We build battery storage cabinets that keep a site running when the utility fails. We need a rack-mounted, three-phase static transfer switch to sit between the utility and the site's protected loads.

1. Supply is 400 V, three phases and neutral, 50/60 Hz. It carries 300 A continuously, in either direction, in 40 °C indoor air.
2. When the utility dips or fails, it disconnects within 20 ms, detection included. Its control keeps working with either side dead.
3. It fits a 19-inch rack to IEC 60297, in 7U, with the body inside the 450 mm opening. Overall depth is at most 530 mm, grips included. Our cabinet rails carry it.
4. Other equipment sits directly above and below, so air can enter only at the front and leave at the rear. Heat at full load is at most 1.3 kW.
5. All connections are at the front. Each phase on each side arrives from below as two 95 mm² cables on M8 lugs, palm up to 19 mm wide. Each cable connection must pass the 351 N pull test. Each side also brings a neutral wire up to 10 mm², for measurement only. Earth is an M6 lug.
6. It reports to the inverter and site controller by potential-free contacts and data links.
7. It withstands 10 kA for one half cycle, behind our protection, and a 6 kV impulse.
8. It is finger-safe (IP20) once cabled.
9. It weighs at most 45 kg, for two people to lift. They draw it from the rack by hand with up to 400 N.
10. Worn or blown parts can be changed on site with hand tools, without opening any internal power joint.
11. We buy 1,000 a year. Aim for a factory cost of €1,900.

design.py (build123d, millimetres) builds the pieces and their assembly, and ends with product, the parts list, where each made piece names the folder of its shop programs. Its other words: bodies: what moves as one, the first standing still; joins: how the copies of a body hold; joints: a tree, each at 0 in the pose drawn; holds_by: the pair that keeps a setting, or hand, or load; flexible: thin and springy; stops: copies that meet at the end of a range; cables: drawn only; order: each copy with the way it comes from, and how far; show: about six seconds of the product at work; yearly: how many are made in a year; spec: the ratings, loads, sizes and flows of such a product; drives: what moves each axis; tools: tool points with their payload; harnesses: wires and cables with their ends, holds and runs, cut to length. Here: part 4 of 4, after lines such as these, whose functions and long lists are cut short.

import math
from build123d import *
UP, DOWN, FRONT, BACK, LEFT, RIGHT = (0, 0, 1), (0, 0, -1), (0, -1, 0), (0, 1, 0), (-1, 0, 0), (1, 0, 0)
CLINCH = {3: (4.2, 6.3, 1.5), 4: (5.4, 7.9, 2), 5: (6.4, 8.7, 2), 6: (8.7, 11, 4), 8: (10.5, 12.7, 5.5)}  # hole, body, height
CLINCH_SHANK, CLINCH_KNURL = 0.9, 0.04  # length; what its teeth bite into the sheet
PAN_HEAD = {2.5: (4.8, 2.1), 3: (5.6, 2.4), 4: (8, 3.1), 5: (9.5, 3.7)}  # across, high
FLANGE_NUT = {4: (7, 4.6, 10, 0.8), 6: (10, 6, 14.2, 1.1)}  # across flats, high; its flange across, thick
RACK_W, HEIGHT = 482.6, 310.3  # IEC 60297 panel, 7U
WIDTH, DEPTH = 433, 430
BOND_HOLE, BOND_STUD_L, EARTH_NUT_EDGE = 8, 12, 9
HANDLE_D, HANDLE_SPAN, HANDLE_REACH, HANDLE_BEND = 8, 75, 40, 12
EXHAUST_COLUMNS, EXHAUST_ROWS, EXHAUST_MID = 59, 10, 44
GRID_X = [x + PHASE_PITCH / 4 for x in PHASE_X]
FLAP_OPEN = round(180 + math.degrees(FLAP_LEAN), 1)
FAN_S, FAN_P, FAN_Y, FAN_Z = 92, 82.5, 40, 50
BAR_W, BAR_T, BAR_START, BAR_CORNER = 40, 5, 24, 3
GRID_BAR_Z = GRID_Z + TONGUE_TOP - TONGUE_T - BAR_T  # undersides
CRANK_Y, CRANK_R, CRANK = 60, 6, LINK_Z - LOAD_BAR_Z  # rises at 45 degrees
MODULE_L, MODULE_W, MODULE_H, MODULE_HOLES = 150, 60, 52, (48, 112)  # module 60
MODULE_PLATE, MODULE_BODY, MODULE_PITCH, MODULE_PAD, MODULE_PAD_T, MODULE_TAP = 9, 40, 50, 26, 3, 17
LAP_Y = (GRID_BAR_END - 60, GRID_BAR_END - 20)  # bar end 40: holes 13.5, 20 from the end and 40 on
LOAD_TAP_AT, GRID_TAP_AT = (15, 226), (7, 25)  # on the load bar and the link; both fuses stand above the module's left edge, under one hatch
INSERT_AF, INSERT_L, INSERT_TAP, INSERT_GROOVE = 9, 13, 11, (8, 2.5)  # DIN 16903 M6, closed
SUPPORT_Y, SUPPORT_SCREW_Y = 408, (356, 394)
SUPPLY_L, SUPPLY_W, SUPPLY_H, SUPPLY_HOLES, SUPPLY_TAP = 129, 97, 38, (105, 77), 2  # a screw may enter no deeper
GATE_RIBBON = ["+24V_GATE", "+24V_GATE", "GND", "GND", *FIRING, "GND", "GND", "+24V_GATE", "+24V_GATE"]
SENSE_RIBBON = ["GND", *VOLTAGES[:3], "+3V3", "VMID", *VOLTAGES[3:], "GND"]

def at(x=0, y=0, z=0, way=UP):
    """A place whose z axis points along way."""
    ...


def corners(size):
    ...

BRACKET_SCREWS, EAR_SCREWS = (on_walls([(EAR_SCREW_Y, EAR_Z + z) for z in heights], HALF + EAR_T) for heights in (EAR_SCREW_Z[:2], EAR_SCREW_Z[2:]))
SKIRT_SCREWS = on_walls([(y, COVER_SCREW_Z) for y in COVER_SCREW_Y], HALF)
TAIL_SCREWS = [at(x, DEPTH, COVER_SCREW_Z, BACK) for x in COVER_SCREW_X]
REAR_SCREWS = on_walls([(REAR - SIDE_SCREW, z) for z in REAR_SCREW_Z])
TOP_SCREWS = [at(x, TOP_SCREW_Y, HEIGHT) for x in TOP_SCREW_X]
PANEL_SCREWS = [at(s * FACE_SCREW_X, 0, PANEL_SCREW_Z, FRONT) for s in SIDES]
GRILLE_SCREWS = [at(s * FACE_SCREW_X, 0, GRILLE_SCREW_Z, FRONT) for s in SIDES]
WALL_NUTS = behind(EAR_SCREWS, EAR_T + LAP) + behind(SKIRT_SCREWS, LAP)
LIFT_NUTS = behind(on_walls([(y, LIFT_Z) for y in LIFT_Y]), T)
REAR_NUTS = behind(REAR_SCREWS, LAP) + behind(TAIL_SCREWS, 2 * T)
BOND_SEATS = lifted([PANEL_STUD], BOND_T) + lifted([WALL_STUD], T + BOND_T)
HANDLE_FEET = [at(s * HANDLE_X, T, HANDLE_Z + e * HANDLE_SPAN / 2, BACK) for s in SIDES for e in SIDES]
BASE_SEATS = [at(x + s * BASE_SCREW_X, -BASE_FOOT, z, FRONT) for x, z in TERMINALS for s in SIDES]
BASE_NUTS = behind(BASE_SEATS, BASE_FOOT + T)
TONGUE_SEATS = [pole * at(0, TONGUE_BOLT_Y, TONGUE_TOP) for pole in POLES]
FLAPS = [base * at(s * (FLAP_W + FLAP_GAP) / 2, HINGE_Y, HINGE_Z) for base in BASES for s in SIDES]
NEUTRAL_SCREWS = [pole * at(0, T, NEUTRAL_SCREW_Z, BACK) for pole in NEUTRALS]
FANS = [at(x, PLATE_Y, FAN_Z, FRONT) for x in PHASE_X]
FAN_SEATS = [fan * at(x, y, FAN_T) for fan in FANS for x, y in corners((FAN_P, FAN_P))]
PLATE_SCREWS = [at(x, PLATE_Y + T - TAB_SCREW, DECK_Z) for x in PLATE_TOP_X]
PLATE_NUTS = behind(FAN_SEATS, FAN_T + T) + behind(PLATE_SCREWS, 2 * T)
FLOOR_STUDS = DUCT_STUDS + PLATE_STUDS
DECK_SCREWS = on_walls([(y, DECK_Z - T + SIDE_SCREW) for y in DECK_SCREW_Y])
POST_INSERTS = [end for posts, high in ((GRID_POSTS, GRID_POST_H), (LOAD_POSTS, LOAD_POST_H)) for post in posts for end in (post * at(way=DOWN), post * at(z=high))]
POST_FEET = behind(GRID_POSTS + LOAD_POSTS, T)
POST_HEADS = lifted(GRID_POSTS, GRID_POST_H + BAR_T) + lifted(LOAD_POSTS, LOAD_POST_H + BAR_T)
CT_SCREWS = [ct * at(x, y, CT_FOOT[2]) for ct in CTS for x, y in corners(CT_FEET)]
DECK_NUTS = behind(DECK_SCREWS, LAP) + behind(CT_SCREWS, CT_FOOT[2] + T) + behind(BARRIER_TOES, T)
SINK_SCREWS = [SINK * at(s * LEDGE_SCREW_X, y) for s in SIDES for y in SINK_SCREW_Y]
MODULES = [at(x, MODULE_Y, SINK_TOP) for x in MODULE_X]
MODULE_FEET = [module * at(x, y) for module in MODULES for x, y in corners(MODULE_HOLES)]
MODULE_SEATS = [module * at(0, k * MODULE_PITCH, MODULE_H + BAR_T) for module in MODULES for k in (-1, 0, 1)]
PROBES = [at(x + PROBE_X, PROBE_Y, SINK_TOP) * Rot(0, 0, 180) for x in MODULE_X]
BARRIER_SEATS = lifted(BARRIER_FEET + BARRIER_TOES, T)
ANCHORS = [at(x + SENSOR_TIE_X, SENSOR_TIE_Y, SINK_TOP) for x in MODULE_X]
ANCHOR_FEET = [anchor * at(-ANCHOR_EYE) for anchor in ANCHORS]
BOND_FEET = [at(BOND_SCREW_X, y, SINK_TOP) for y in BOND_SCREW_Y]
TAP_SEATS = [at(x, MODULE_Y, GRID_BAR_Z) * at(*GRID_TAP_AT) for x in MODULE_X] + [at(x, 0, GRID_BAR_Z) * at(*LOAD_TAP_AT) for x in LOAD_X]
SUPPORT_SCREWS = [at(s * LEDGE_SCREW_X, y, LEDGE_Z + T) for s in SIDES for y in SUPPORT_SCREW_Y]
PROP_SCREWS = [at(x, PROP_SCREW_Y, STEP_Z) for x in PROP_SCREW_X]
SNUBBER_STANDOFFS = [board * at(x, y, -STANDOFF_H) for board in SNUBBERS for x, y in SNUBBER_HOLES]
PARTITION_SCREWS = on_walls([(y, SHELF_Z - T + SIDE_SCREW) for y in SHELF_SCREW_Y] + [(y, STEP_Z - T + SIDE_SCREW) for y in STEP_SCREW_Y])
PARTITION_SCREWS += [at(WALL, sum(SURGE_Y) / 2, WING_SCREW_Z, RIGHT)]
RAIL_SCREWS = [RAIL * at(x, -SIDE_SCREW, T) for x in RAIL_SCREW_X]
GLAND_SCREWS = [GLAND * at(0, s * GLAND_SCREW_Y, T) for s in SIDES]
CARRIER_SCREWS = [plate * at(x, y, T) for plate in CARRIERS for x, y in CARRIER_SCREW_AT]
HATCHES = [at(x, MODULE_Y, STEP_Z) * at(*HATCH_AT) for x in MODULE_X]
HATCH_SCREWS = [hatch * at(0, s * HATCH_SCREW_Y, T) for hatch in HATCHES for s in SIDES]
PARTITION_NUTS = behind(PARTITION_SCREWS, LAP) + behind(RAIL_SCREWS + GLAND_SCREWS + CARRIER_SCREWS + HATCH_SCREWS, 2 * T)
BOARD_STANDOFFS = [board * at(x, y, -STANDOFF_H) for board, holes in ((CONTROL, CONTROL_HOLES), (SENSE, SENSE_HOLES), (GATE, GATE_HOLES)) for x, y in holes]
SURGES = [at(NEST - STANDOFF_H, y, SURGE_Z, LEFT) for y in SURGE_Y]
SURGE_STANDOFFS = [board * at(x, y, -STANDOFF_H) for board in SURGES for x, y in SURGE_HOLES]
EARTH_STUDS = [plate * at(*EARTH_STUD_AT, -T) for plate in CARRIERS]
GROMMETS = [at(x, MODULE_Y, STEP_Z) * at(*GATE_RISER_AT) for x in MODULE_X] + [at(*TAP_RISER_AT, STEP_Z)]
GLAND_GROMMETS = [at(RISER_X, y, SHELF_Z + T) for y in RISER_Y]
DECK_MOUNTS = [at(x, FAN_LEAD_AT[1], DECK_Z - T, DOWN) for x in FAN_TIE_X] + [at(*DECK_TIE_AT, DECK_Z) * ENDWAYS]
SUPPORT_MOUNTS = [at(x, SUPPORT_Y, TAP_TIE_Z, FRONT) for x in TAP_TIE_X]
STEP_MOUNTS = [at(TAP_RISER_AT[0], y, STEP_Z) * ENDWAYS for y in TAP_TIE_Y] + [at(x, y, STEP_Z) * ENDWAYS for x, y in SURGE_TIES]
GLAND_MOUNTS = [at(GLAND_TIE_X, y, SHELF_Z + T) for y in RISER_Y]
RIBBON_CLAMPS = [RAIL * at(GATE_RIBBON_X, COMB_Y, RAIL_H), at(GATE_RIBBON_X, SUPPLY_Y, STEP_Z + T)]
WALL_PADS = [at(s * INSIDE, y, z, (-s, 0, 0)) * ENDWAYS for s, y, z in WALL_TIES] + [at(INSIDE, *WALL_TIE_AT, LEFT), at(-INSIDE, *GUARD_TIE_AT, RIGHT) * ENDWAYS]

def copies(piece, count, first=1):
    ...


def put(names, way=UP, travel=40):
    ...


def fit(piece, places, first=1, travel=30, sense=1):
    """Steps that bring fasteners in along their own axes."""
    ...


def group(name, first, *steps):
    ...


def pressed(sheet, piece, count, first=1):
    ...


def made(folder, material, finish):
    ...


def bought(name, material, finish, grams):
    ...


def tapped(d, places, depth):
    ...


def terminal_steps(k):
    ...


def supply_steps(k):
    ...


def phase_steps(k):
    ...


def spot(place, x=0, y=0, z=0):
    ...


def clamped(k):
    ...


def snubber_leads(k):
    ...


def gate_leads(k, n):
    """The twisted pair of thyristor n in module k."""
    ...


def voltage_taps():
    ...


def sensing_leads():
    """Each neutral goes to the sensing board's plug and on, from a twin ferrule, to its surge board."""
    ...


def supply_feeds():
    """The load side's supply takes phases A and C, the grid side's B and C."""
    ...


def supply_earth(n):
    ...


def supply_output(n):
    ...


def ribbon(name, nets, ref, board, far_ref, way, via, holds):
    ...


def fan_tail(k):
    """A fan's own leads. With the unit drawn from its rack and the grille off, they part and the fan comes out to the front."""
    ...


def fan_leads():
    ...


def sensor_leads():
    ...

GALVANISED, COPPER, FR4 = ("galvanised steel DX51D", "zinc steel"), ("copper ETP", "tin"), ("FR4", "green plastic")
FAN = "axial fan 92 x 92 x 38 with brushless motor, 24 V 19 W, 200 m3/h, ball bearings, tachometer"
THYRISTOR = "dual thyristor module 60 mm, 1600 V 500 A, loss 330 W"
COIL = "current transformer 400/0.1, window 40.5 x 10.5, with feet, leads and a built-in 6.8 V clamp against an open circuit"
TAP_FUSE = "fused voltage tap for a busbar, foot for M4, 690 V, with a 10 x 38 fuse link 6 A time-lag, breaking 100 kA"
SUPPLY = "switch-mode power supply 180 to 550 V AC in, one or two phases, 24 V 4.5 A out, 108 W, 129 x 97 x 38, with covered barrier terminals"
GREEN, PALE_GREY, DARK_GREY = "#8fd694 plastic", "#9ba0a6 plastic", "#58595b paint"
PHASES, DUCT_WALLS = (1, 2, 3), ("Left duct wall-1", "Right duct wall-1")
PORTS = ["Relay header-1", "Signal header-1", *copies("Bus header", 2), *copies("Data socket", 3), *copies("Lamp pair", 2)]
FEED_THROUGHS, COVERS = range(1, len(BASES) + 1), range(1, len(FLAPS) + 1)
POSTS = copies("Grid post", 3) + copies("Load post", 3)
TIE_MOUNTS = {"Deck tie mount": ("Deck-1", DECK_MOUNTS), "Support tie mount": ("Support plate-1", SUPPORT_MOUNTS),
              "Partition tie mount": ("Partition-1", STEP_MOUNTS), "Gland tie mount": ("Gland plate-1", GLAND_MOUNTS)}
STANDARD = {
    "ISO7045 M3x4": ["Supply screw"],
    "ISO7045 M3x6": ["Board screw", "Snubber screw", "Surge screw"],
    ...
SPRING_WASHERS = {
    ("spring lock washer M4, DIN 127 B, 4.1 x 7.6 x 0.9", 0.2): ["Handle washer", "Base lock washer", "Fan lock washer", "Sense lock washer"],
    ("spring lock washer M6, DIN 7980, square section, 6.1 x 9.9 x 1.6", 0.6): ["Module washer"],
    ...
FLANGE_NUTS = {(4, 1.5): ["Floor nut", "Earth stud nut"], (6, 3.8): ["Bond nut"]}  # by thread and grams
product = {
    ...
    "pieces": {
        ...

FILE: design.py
        "Load bar": made("load_bar", *COPPER) | {"threads": tapped(4, [at(*LOAD_TAP_AT, CRANK + BAR_T)], BAR_T)},
        "Link": made("link", *COPPER) | {"threads": tapped(4, [at(*GRID_TAP_AT, BAR_T)], BAR_T)},
        "Earth bar": made("earth_bar", *COPPER),
        "Grid post": made("grid_post", "BMC", "red plastic"),
        "Load post": made("load_post", "BMC", "red plastic"),
        "Phase barrier": made("phase_barrier", "PC V0", "clear"),
        "Support plate": made("support_plate", *GALVANISED),
        "Partition": made("partition", *GALVANISED),
        "Gland plate": made("gland_plate", *GALVANISED),
        "Fuse hatch": made("fuse_hatch", *GALVANISED),
        "Supply plate": made("supply_plate", *GALVANISED),
        "Tie rail": made("tie_rail", *GALVANISED),
        "Control board": made("control_board", *FR4),
        "Sensing board": made("sensing_board", *FR4),
        "Gate board": made("gate_board", *FR4),
        "Snubber board": made("snubber_board", *FR4),
        "Surge board": made("surge_board", *FR4),
        "Fan frame": bought(FAN, "pbt, glass-filled", "black plastic", 130),
        "Fan rotor": bought(FAN, "pbt, glass-filled, on a steel ring magnet", "black plastic", 90),
        "Thermal grease": bought("thermal paste 1 W/m K, rolled on 50 um thick", "thermal paste", "white plastic", 1),
        "Thyristor plate": bought(THYRISTOR, "nickel-plated copper", "nickel", 710),
        "Thyristor case": bought(THYRISTOR, "PBT-GF30 V0 round pressure contacts", "light grey plastic", 690)
        | {"threads": tapped(10, [at(0, k * MODULE_PITCH, MODULE_H - MODULE_PAD_T) for k in (-1, 0, 1)], MODULE_TAP)},
        "Thyristor terminals": bought(THYRISTOR, "nickel-plated copper", "nickel", 47),
        "Current transformer": bought(COIL, "PC V0 with iron and copper", "black plastic", 350),
        "Tap fuse": bought(TAP_FUSE, "PA6 V0 round a ceramic link", "grey plastic", 22),
        "Tap fuse terminals": bought(TAP_FUSE, "tinned copper", "tin", 7),
        **{name: bought(f"heat-shrink tube 35, 2:1, 600 V, 125 C, flame retardant, cut {long} long", "polyolefin", "black plastic", grams) | {"flexible": True}
           for name, long, grams in (("Grid sleeve", 95, 4.5), ("Load sleeve", 110, 5))},
        "Post insert": bought("moulded-in threaded insert M6, closed, hexagon 9 x 13, DIN 16903", "brass", "brass", 4.8) | {"threads": tapped(6, [at()], INSERT_TAP)},
        "Thermistor": bought("NTC thermistor 10k in a ring lug M4, with leads", "tinned copper", "tin", 2),
        "Auxiliary supply": bought(SUPPLY, "aluminium", "aluminium", 430)
        | {"threads": tapped(3, [at(x, y, 0, DOWN) for x, y in corners(SUPPLY_HOLES)], SUPPLY_TAP)},
        "Supply terminal strip": bought(SUPPLY, "PA6 V0", "black plastic", 15),
        "Supply terminals": bought(SUPPLY, "nickel-plated brass", "nickel", 5),
        "Supply terminal guard": bought(SUPPLY, "PC V0", "clear", 1.5),
        "Relay header": bought("double-level pluggable header 2 x 6, 5.08 mm, with flanges, for 24 V signals", "PA6 V0 with brass", GREEN, 18),
        "Signal header": bought("double-level pluggable header 2 x 10, 3.81 mm, with flanges, for 24 V signals", "PA6 V0 with brass", GREEN, 17),
        "Bus header": bought("pluggable header 3 poles, 3.81 mm, for 5 V signals", "PA6 V0 with brass", GREEN, 1),
        "Data socket": bought("RJ45 socket, shielded, latch up", "PBT in a nickel-plated shield", "nickel", 5) | {"inside": "black plastic"},
        "Hinge pin": bought("slotted spring pin ISO 13337 2 x 22, light duty", "spring steel", "blackened steel", 0.19) | {"flexible": True},
        "Lamp pair": bought("two-level LED indicator 3 mm, 2 V 10 mA", "PA6 with epoxy lenses", "white plastic", 0.6),
        **dict.fromkeys(("Grommet", "Deck grommet", "Gland grommet"), bought("rubber grommet for a 18 mm hole, 18 x 14, 1.5 mm panel", "rubber", "black rubber", 1.6) | {"flexible": True}),
        **dict.fromkeys(TIE_MOUNTS, bought("push-in cable tie mount, hole 4.8, 1.5 mm panel", "PA6 V0", "white plastic", 0.5)),
        "Wall tie mount": bought("self-adhesive cable tie mount, 19 x 19 x 5, acrylic adhesive", "PA6 V0", "white plastic", 0.8),
        "Tie anchor": bought("cable tie anchor for screw M4, 19.5 x 9.5 x 5, heat-stabilised", "PA6 V0", "black plastic", 0.6),
        "Ribbon clamp": bought("self-adhesive latching clamp for flat cable to 19 wide, 25 x 10 x 5, acrylic adhesive", "PA6 V0", "grey plastic", 1),
        "Lug nut": bought("self-clinching nut M8, hole 10.5, body 12.7 x 5.5, zinc plated", "hardened steel", "zinc steel", 3.5)
        | {"threads": tapped(8, [at(z=-CLINCH_SHANK, way=DOWN)], CLINCH_SHANK + CLINCH[8][2])},
        "Panel earth stud": bought("weld stud M6 x 12, ISO 13918 PT, steel 4.8, copper plated", "mild steel S235", "copper plated steel", 3)
        | {"threads": [{"male": True, "d": 6, "pitch": 1, "from": [0, 0, 2], "to": [0, 0, BOND_STUD_L]}]},
        **{name: bought(f"serrated flange nut M{d}, class 8, zinc plated", "steel, class 8", "zinc steel", grams) | {"threads": tapped(d, [at(way=DOWN)], FLANGE_NUT[d][1])}
           for (d, grams), names in FLANGE_NUTS.items() for name in names},
        **{name: bought(size, "spring steel", "zinc steel", grams) for (size, grams), names in SPRING_WASHERS.items() for name in names},
        **{name: {"bought": size, "finish": "zinc steel"} for size, names in STANDARD.items() for name in names},
    },
    "bodies": {
        "case": ["Chassis-1"],
        **{f"rotor {k}": [f"Fan rotor-{k}"] for k in PHASES},
        **{f"flap {k}": [f"Terminal cover-{k}"] for k in COVERS},
    },

    "joins": [
        *pressed("Chassis-1", "Wall nut", len(WALL_NUTS)), *pressed("Chassis-1", "Grille nut", 2), *pressed("Chassis-1", "Floor stud", len(FLOOR_STUDS)),
        *pressed("Chassis-1", "Lifting nut", len(LIFT_NUTS)), *pressed("Top cover-1", "Top nut", 3), *pressed("Rear panel-1", "Rear nut", len(REAR_NUTS)),
        *pressed("Front panel-1", "Base nut", len(BASE_NUTS)), *pressed("Earth bar-1", "Earth nut", 1),
        *[[f"Terminal base-{k}", f"Terminal conductor-{k}", "overmould"] for k in FEED_THROUGHS],
        *[join for k in FEED_THROUGHS for join in pressed(f"Terminal conductor-{k}", "Lug nut", 2, 2 * k - 1)],
        *pressed("Fan plate-1", "Plate nut", len(PLATE_NUTS)), *pressed("Deck-1", "Deck nut", len(DECK_NUTS)),
        *[join for k, wall in enumerate(DUCT_WALLS) for join in pressed(wall, "Sink nut", 3, 3 * k + 1) + pressed(wall, "Ledge nut", 2, 2 * k + 1)],
        *[join for k, bar in enumerate(copies("Grid bar", 3) + copies("Load bar", 3)) for join in pressed(bar, "Bar nut", 2, 2 * k + 1)],
        *[join for k in range(6) for join in pressed(f"Terminal base-{k + 1}", "Hinge pin", 2, 2 * k + 1)],
        *pressed("Support plate-1", "Support nut", 3), *pressed("Support plate-1", "Snubber standoff", len(SNUBBER_STANDOFFS)),
        *pressed("Partition-1", "Partition nut", len(PARTITION_NUTS)), *pressed("Partition-1", "Panel nut", 2),
        *pressed("Partition-1", "Board standoff", len(BOARD_STANDOFFS)), *pressed("Partition-1", "Earth stud", 2),
        *pressed("Partition-1", "Surge standoff", len(SURGE_STANDOFFS)),
        *[[name, sheet, "snap"] for piece, (sheet, places) in TIE_MOUNTS.items() for name in copies(piece, len(places))],
        *[[name, "Chassis-1", "glue"] for name in copies("Wall tie mount", len(WALL_PADS))],
        ["Ribbon clamp-1", "Tie rail-1", "glue"], ["Ribbon clamp-2", "Supply plate-2", "glue"],
        ["Panel earth stud-1", "Front panel-1", "weld"], *pressed("Chassis-1", "Wall earth stud", 1),
        *[[f"{side} sleeve-{k}", f"{side} bar-{k}", "press"] for side in ("Grid", "Load") for k in PHASES],  # shrunk on hot
        *[[post, name, "overmould"] for k, post in enumerate(POSTS) for name in copies("Post insert", 2, 2 * k + 1)],
        *[[port, "Control board-1", "solder"] for port in PORTS],
    ],
    "joints": [
        *[{"name": f"fan {k}", "type": "hinge", "on": "case", "moves": f"rotor {k}", "at": list(fan.position), "axis": FRONT} for k, fan in enumerate(FANS, 1)],
        *[{"name": f"cover {k}", "type": "hinge", "on": "case", "moves": f"flap {k}", "at": list(flap.position), "axis": [-1, 0, 0], "range": [0, FLAP_OPEN],
           "holds_by": [f"Hinge pin-{k}", f"Terminal cover-{k}"]} for k, flap in enumerate(FLAPS, 1)],
    ],
    "stops": [{"joint": f"cover {k}", "at": angle, "between": [f"Terminal cover-{k}", rest]}
              for k in COVERS for angle, rest in ((0, f"Terminal base-{(k + 1) // 2}"), (FLAP_OPEN, "Front panel-1"))],
    "drives": [{"joint": f"fan {k}", "by": [f"Fan frame-{k}", f"Fan rotor-{k}"], "rated": 0.02, "peak": 0.04, "speed": 36000, "brake": False} for k in PHASES],
    # Supplies: grid and load side, 400 V 300 A, by the bars; their fuses, isolators and bypass belong to the cabinet.
    #   Each of the six bars has a 6 A fuse at its tap, under a hatch. The fused taps pass the snubber boards to a surge board for each side, which clamps them to neutral and earth
    #   and feeds one auxiliary supply between two phases (400 V, 1.2 A, fused 2 A); the two 24 V 4.5 A outputs meet through fuses and ideal diodes on the control board.
    # Fans, 24 V 0.8 A each: fed, set and counted by the control board; each has a plug behind the grille, whence the leads rise through the deck and the gland plate.
    # Thyristor gates, 1.2 A pulses: six pulse transformers on the gate board; twisted pairs through the three rear grommets.
    # Current transformers and thermistors: inputs of the control board. Six clamped taps and two neutrals: the sensing board.
    # Earth: the M6 nut behind the front panel sits in a 60 mm2 bar, which is bolted to panel, chassis and heat sink; 1.5 mm2 from the partition to each supply.
    #   Lid, grille, ears and inner sheets are bonded by their screws, on seats of bare zinc. The screw behind the data sockets earths their shells and the 24 V minus.
    "cables": [],
    "harnesses": [
        *[snubber_leads(k) for k in PHASES], *[gate_leads(k, n) for k in PHASES for n in (1, 2)], voltage_taps(), sensing_leads(), supply_feeds(),
        *[harness(n) for harness in (supply_earth, supply_output) for n in (1, 2)], *[fan_tail(k) for k in PHASES], fan_leads(), sensor_leads(),
        ribbon("Gate ribbon", GATE_RIBBON, "J10", "Gate board-1", "J7", BACK, [60, "rail", 111, "supply", 124, spot(RIBBON_CLAMPS[1], 0, 45, 14)],
               {"rail": clamped(1), "supply": clamped(2)}),
        ribbon("Sensing ribbon", SENSE_RIBBON, "J9", "Sensing board-1", "J3", RIGHT, [37], {}),
    ],
    "order": [
        {"put": ["Chassis-1"]},
        *fit("Floor stud", FLOOR_STUDS, sense=-1), put("Wall earth stud-1", LEFT), put(copies("Grille nut", 2), BACK),
        *fit("Wall nut", WALL_NUTS), *fit("Lifting nut", LIFT_NUTS),
        *[step for k, wall in enumerate(DUCT_WALLS) for step in (
            group(f"duct wall {k + 1}", wall, put(copies("Sink nut", 3, 3 * k + 1) + copies("Ledge nut", 2, 2 * k + 1), DOWN, 20)), put(f"@duct wall {k + 1}", UP, 320))],
        group("fans", "Fan plate-1", *fit("Plate nut", PLATE_NUTS), *[put([f"Fan frame-{k}", f"Fan rotor-{k}"], FRONT, 60) for k in PHASES],
              *fit("Fan washer", FAN_SEATS), *fit("Fan lock washer", FAN_SEATS), *fit("Fan screw", FAN_SEATS, travel=60)),
        put("@fans", UP, 320), *fit("Floor nut", FLOOR_STUDS),
        *[group(f"post {k + 1}", post, *fit("Post insert", POST_INSERTS[:2], 2 * k + 1)) for k, post in enumerate(POSTS)],  # each post is moulded round its inserts
        group("deck", "Deck-1", *fit("Deck nut", DECK_NUTS), put("Deck grommet-1"), *fit("Deck tie mount", DECK_MOUNTS),
              *[put(f"@post {k + 1}") for k in range(len(POSTS))], *fit("Post foot washer", POST_FEET), *fit("Post foot bolt", POST_FEET)),
        {"put": ["@deck"], "path": [[0, 0, 10], [0, DEPTH + 20, 0]]}, *fit("Deck screw", DECK_SCREWS), *fit("Plate screw", PLATE_SCREWS),
        group("stack", "Heat sink-1", *fit("Thermal grease", MODULES),  # rolled onto each module's plate
              *[put([f"Thyristor plate-{k}", f"Thyristor case-{k}", f"Thyristor terminals-{k}"]) for k in PHASES],
              *fit("Module washer", MODULE_FEET, travel=60), *fit("Module screw", MODULE_FEET, travel=80), *fit("Thermistor", PROBES), *fit("Probe screw", PROBES),
              *fit("Tie anchor", ANCHORS), *fit("Anchor screw", ANCHOR_FEET)),
        put("@stack", UP, 320), *fit("Sink screw", SINK_SCREWS),
        group("earth", "Earth bar-1", put("Earth nut-1", BACK)), {"put": ["@earth"], "path": [[BOND_STUD_L - 1, 0, 0], [0, 0, 250]]},
        group("snubbers", "Support plate-1", put(copies("Support nut", 3), DOWN), *fit("Snubber standoff", SNUBBER_STANDOFFS, sense=-1),
              *fit("Support tie mount", SUPPORT_MOUNTS), put(copies("Snubber board", 3), UP, 60), *fit("Snubber screw", SNUBBER_STANDOFFS)),
        put("@snubbers", UP, 250), *fit("Support screw", SUPPORT_SCREWS),
        *[step for k in PHASES for step in phase_steps(k)],
        *fit("Transformer screw", CT_SCREWS), *fit("Pole washer", MODULE_SEATS), *fit("Pole bolt", MODULE_SEATS),
        *fit("Post washer", POST_HEADS), *fit("Post bolt", POST_HEADS),
        *[put([f"Tap fuse-{k}", f"Tap fuse terminals-{k}"]) for k in range(len(TAP_SEATS), 0, -1)],
        *fit("Sense washer", TAP_SEATS), *fit("Sense lock washer", TAP_SEATS), *fit("Sense screw", TAP_SEATS),
        put(copies("Phase barrier", 2), UP, 230), *fit("Barrier washer", BARRIER_SEATS), *fit("Barrier screw", BARRIER_SEATS),
        *fit("Wall tie mount", WALL_PADS, travel=10),
        *[group(f"neutral {k}", f"Neutral terminal-{k}", put(f"Neutral tunnel-{k}", BACK, 50), put(f"Tunnel screw-{2 * k - 1}")) for k in (1, 2)],
        group("front", "Front panel-1", put("Panel earth stud-1", BACK), put(copies("Base nut", len(BASE_NUTS)), BACK),
              *[put(f"@neutral {k}", FRONT) for k in (1, 2)], *fit("Neutral screw", NEUTRAL_SCREWS), put(copies("Tunnel screw", 4)[1::2])),
        put("@front", FRONT, 80),
        group("grille", "Grille-1", put(copies("Handle", 2), FRONT), put(copies("Handle bracket", 2), BACK),
              *fit("Handle washer", HANDLE_FEET), *fit("Handle screw", HANDLE_FEET)),
        put("@grille", FRONT, 80), *fit("Grille screw", GRILLE_SCREWS),
        put("Rack ear-1", RIGHT), put("Rack ear-2", LEFT), *fit("Ear screw", EAR_SCREWS), *fit("Bracket screw", BRACKET_SCREWS),
        *fit("Bond nut", BOND_SEATS, travel=20), *fit("Bond washer", BOND_FEET), *fit("Bond bolt", BOND_FEET),
        *[step for k in FEED_THROUGHS for step in terminal_steps(k)],
        *fit("Tongue washer", TONGUE_SEATS, travel=220), *fit("Tongue bolt", TONGUE_SEATS, travel=220),
        *fit("Base washer", BASE_SEATS), *fit("Base lock washer", BASE_SEATS), *fit("Base screw", BASE_SEATS, travel=50),
        group("controller", "Control board-1", put(PORTS)), *[supply_steps(k) for k in (1, 2)],
        group("controls", "Partition-1", *fit("Partition nut", PARTITION_NUTS), put(copies("Panel nut", 2), BACK),
              *fit("Board standoff", BOARD_STANDOFFS, sense=-1), *fit("Earth stud", EARTH_STUDS, sense=-1), *fit("Earth stud nut", EARTH_STUDS),
              *fit("Grommet", GROMMETS), *fit("Partition tie mount", STEP_MOUNTS),
              *fit("Surge standoff", SURGE_STANDOFFS, sense=-1), *fit("Surge board", SURGES), *fit("Surge screw", SURGE_STANDOFFS),
              *fit("Fuse hatch", HATCHES), *fit("Hatch screw", HATCH_SCREWS), put("Tie rail-1"), *fit("Rail screw", RAIL_SCREWS),
              *[put(f"@supply {k}", UP, 60) for k in (1, 2)], *fit("Supply plate screw", CARRIER_SCREWS), *fit("Ribbon clamp", RIBBON_CLAMPS),
              put("@controller"), put(["Sensing board-1", "Gate board-1"]), *fit("Board screw", BOARD_STANDOFFS)),
        {"put": ["@controls"], "path": [[0, 10, 0], [0, 0, 6], [0, DEPTH, 0]]},
        *fit("Panel screw", PANEL_SCREWS), *fit("Partition screw", PARTITION_SCREWS), *fit("Step screw", PROP_SCREWS),
        group("gland", "Gland plate-1", *fit("Gland grommet", GLAND_GROMMETS), *fit("Gland tie mount", GLAND_MOUNTS)),
        {"put": ["@gland"], "path": [[0, 0, 40], [20, 0, 0], [0, 0, 60]]}, *fit("Gland screw", GLAND_SCREWS),
        group("rear", "Rear panel-1", *fit("Rear nut", REAR_NUTS)),
        put("@rear", BACK), *fit("Rear screw", REAR_SCREWS),
        group("lid", "Top cover-1", put(copies("Top nut", 3), DOWN)),
        {"put": ["@lid"], "path": [[0, 20, 0], [0, 0, 40]]}, *fit("Top screw", TOP_SCREWS), *fit("Cover screw", SKIRT_SCREWS + TAIL_SCREWS),
    ],
    "show": [
        {"move": {f"cover {k}": FLAP_OPEN for k in COVERS}, "seconds": 1.5},
        {"move": {f"cover {k}": 0 for k in COVERS}, "seconds": 1.2},
        {"light": True, "seconds": 0.5},
        {"move": {f"fan {k}": 1800 for k in PHASES}, "seconds": 3, "steady": True},
    ],
    "spec": {
        "size": [RACK_W, HANDLE_D / 2 + HANDLE_REACH + DEPTH + PAN_HEAD[4][1], HEIGHT],
        "grams": 35000,
        "volts": 400, "amps": 300, "hz": 50, "ka": 10, "bil_kv": 6, "watts_lost": 1100, "cooling": "AF",
        "ip": 20,  # as installed: covers shut, and a sleeved lug in the lower mouth of each bay
        "flows": [{"of": "air", "in": [0, FAN_Y / 2, FAN_Z], "out": [0, SUPPORT_Y, EXHAUST_MID]}],
        "mates": [["Rack ear-1", "rack 19"], ["Earth nut-1", "M6"], ["Lug nut-1", "M8"], ["Thyristor plate-2", "module 60"],
                  ["Heat sink-1", "sink 60", list(MODULES[1].position), UP], ["Current transformer-2", "CT window 40"],
                  ["Grid bar-2", "bar end 40", [GRID_X[1], LAP_Y[1], GRID_BAR_Z], DOWN]],
        "loads": [{"on": f"Handle-{k}", "newtons": newtons, "way": way} for k in (1, 2) for newtons, way in ((200, FRONT), (180, UP))]
        + [{"on": "Terminal conductor-2", "newtons": 351, "way": way} for way in (DOWN, FRONT)],  # pull-out test of IEC 60947-1 for 95 mm2
        "swap": {"pull": FRONT, "grip": "Handle-1", "release": "rack screws", "live": False, "tools": True},
    },
}
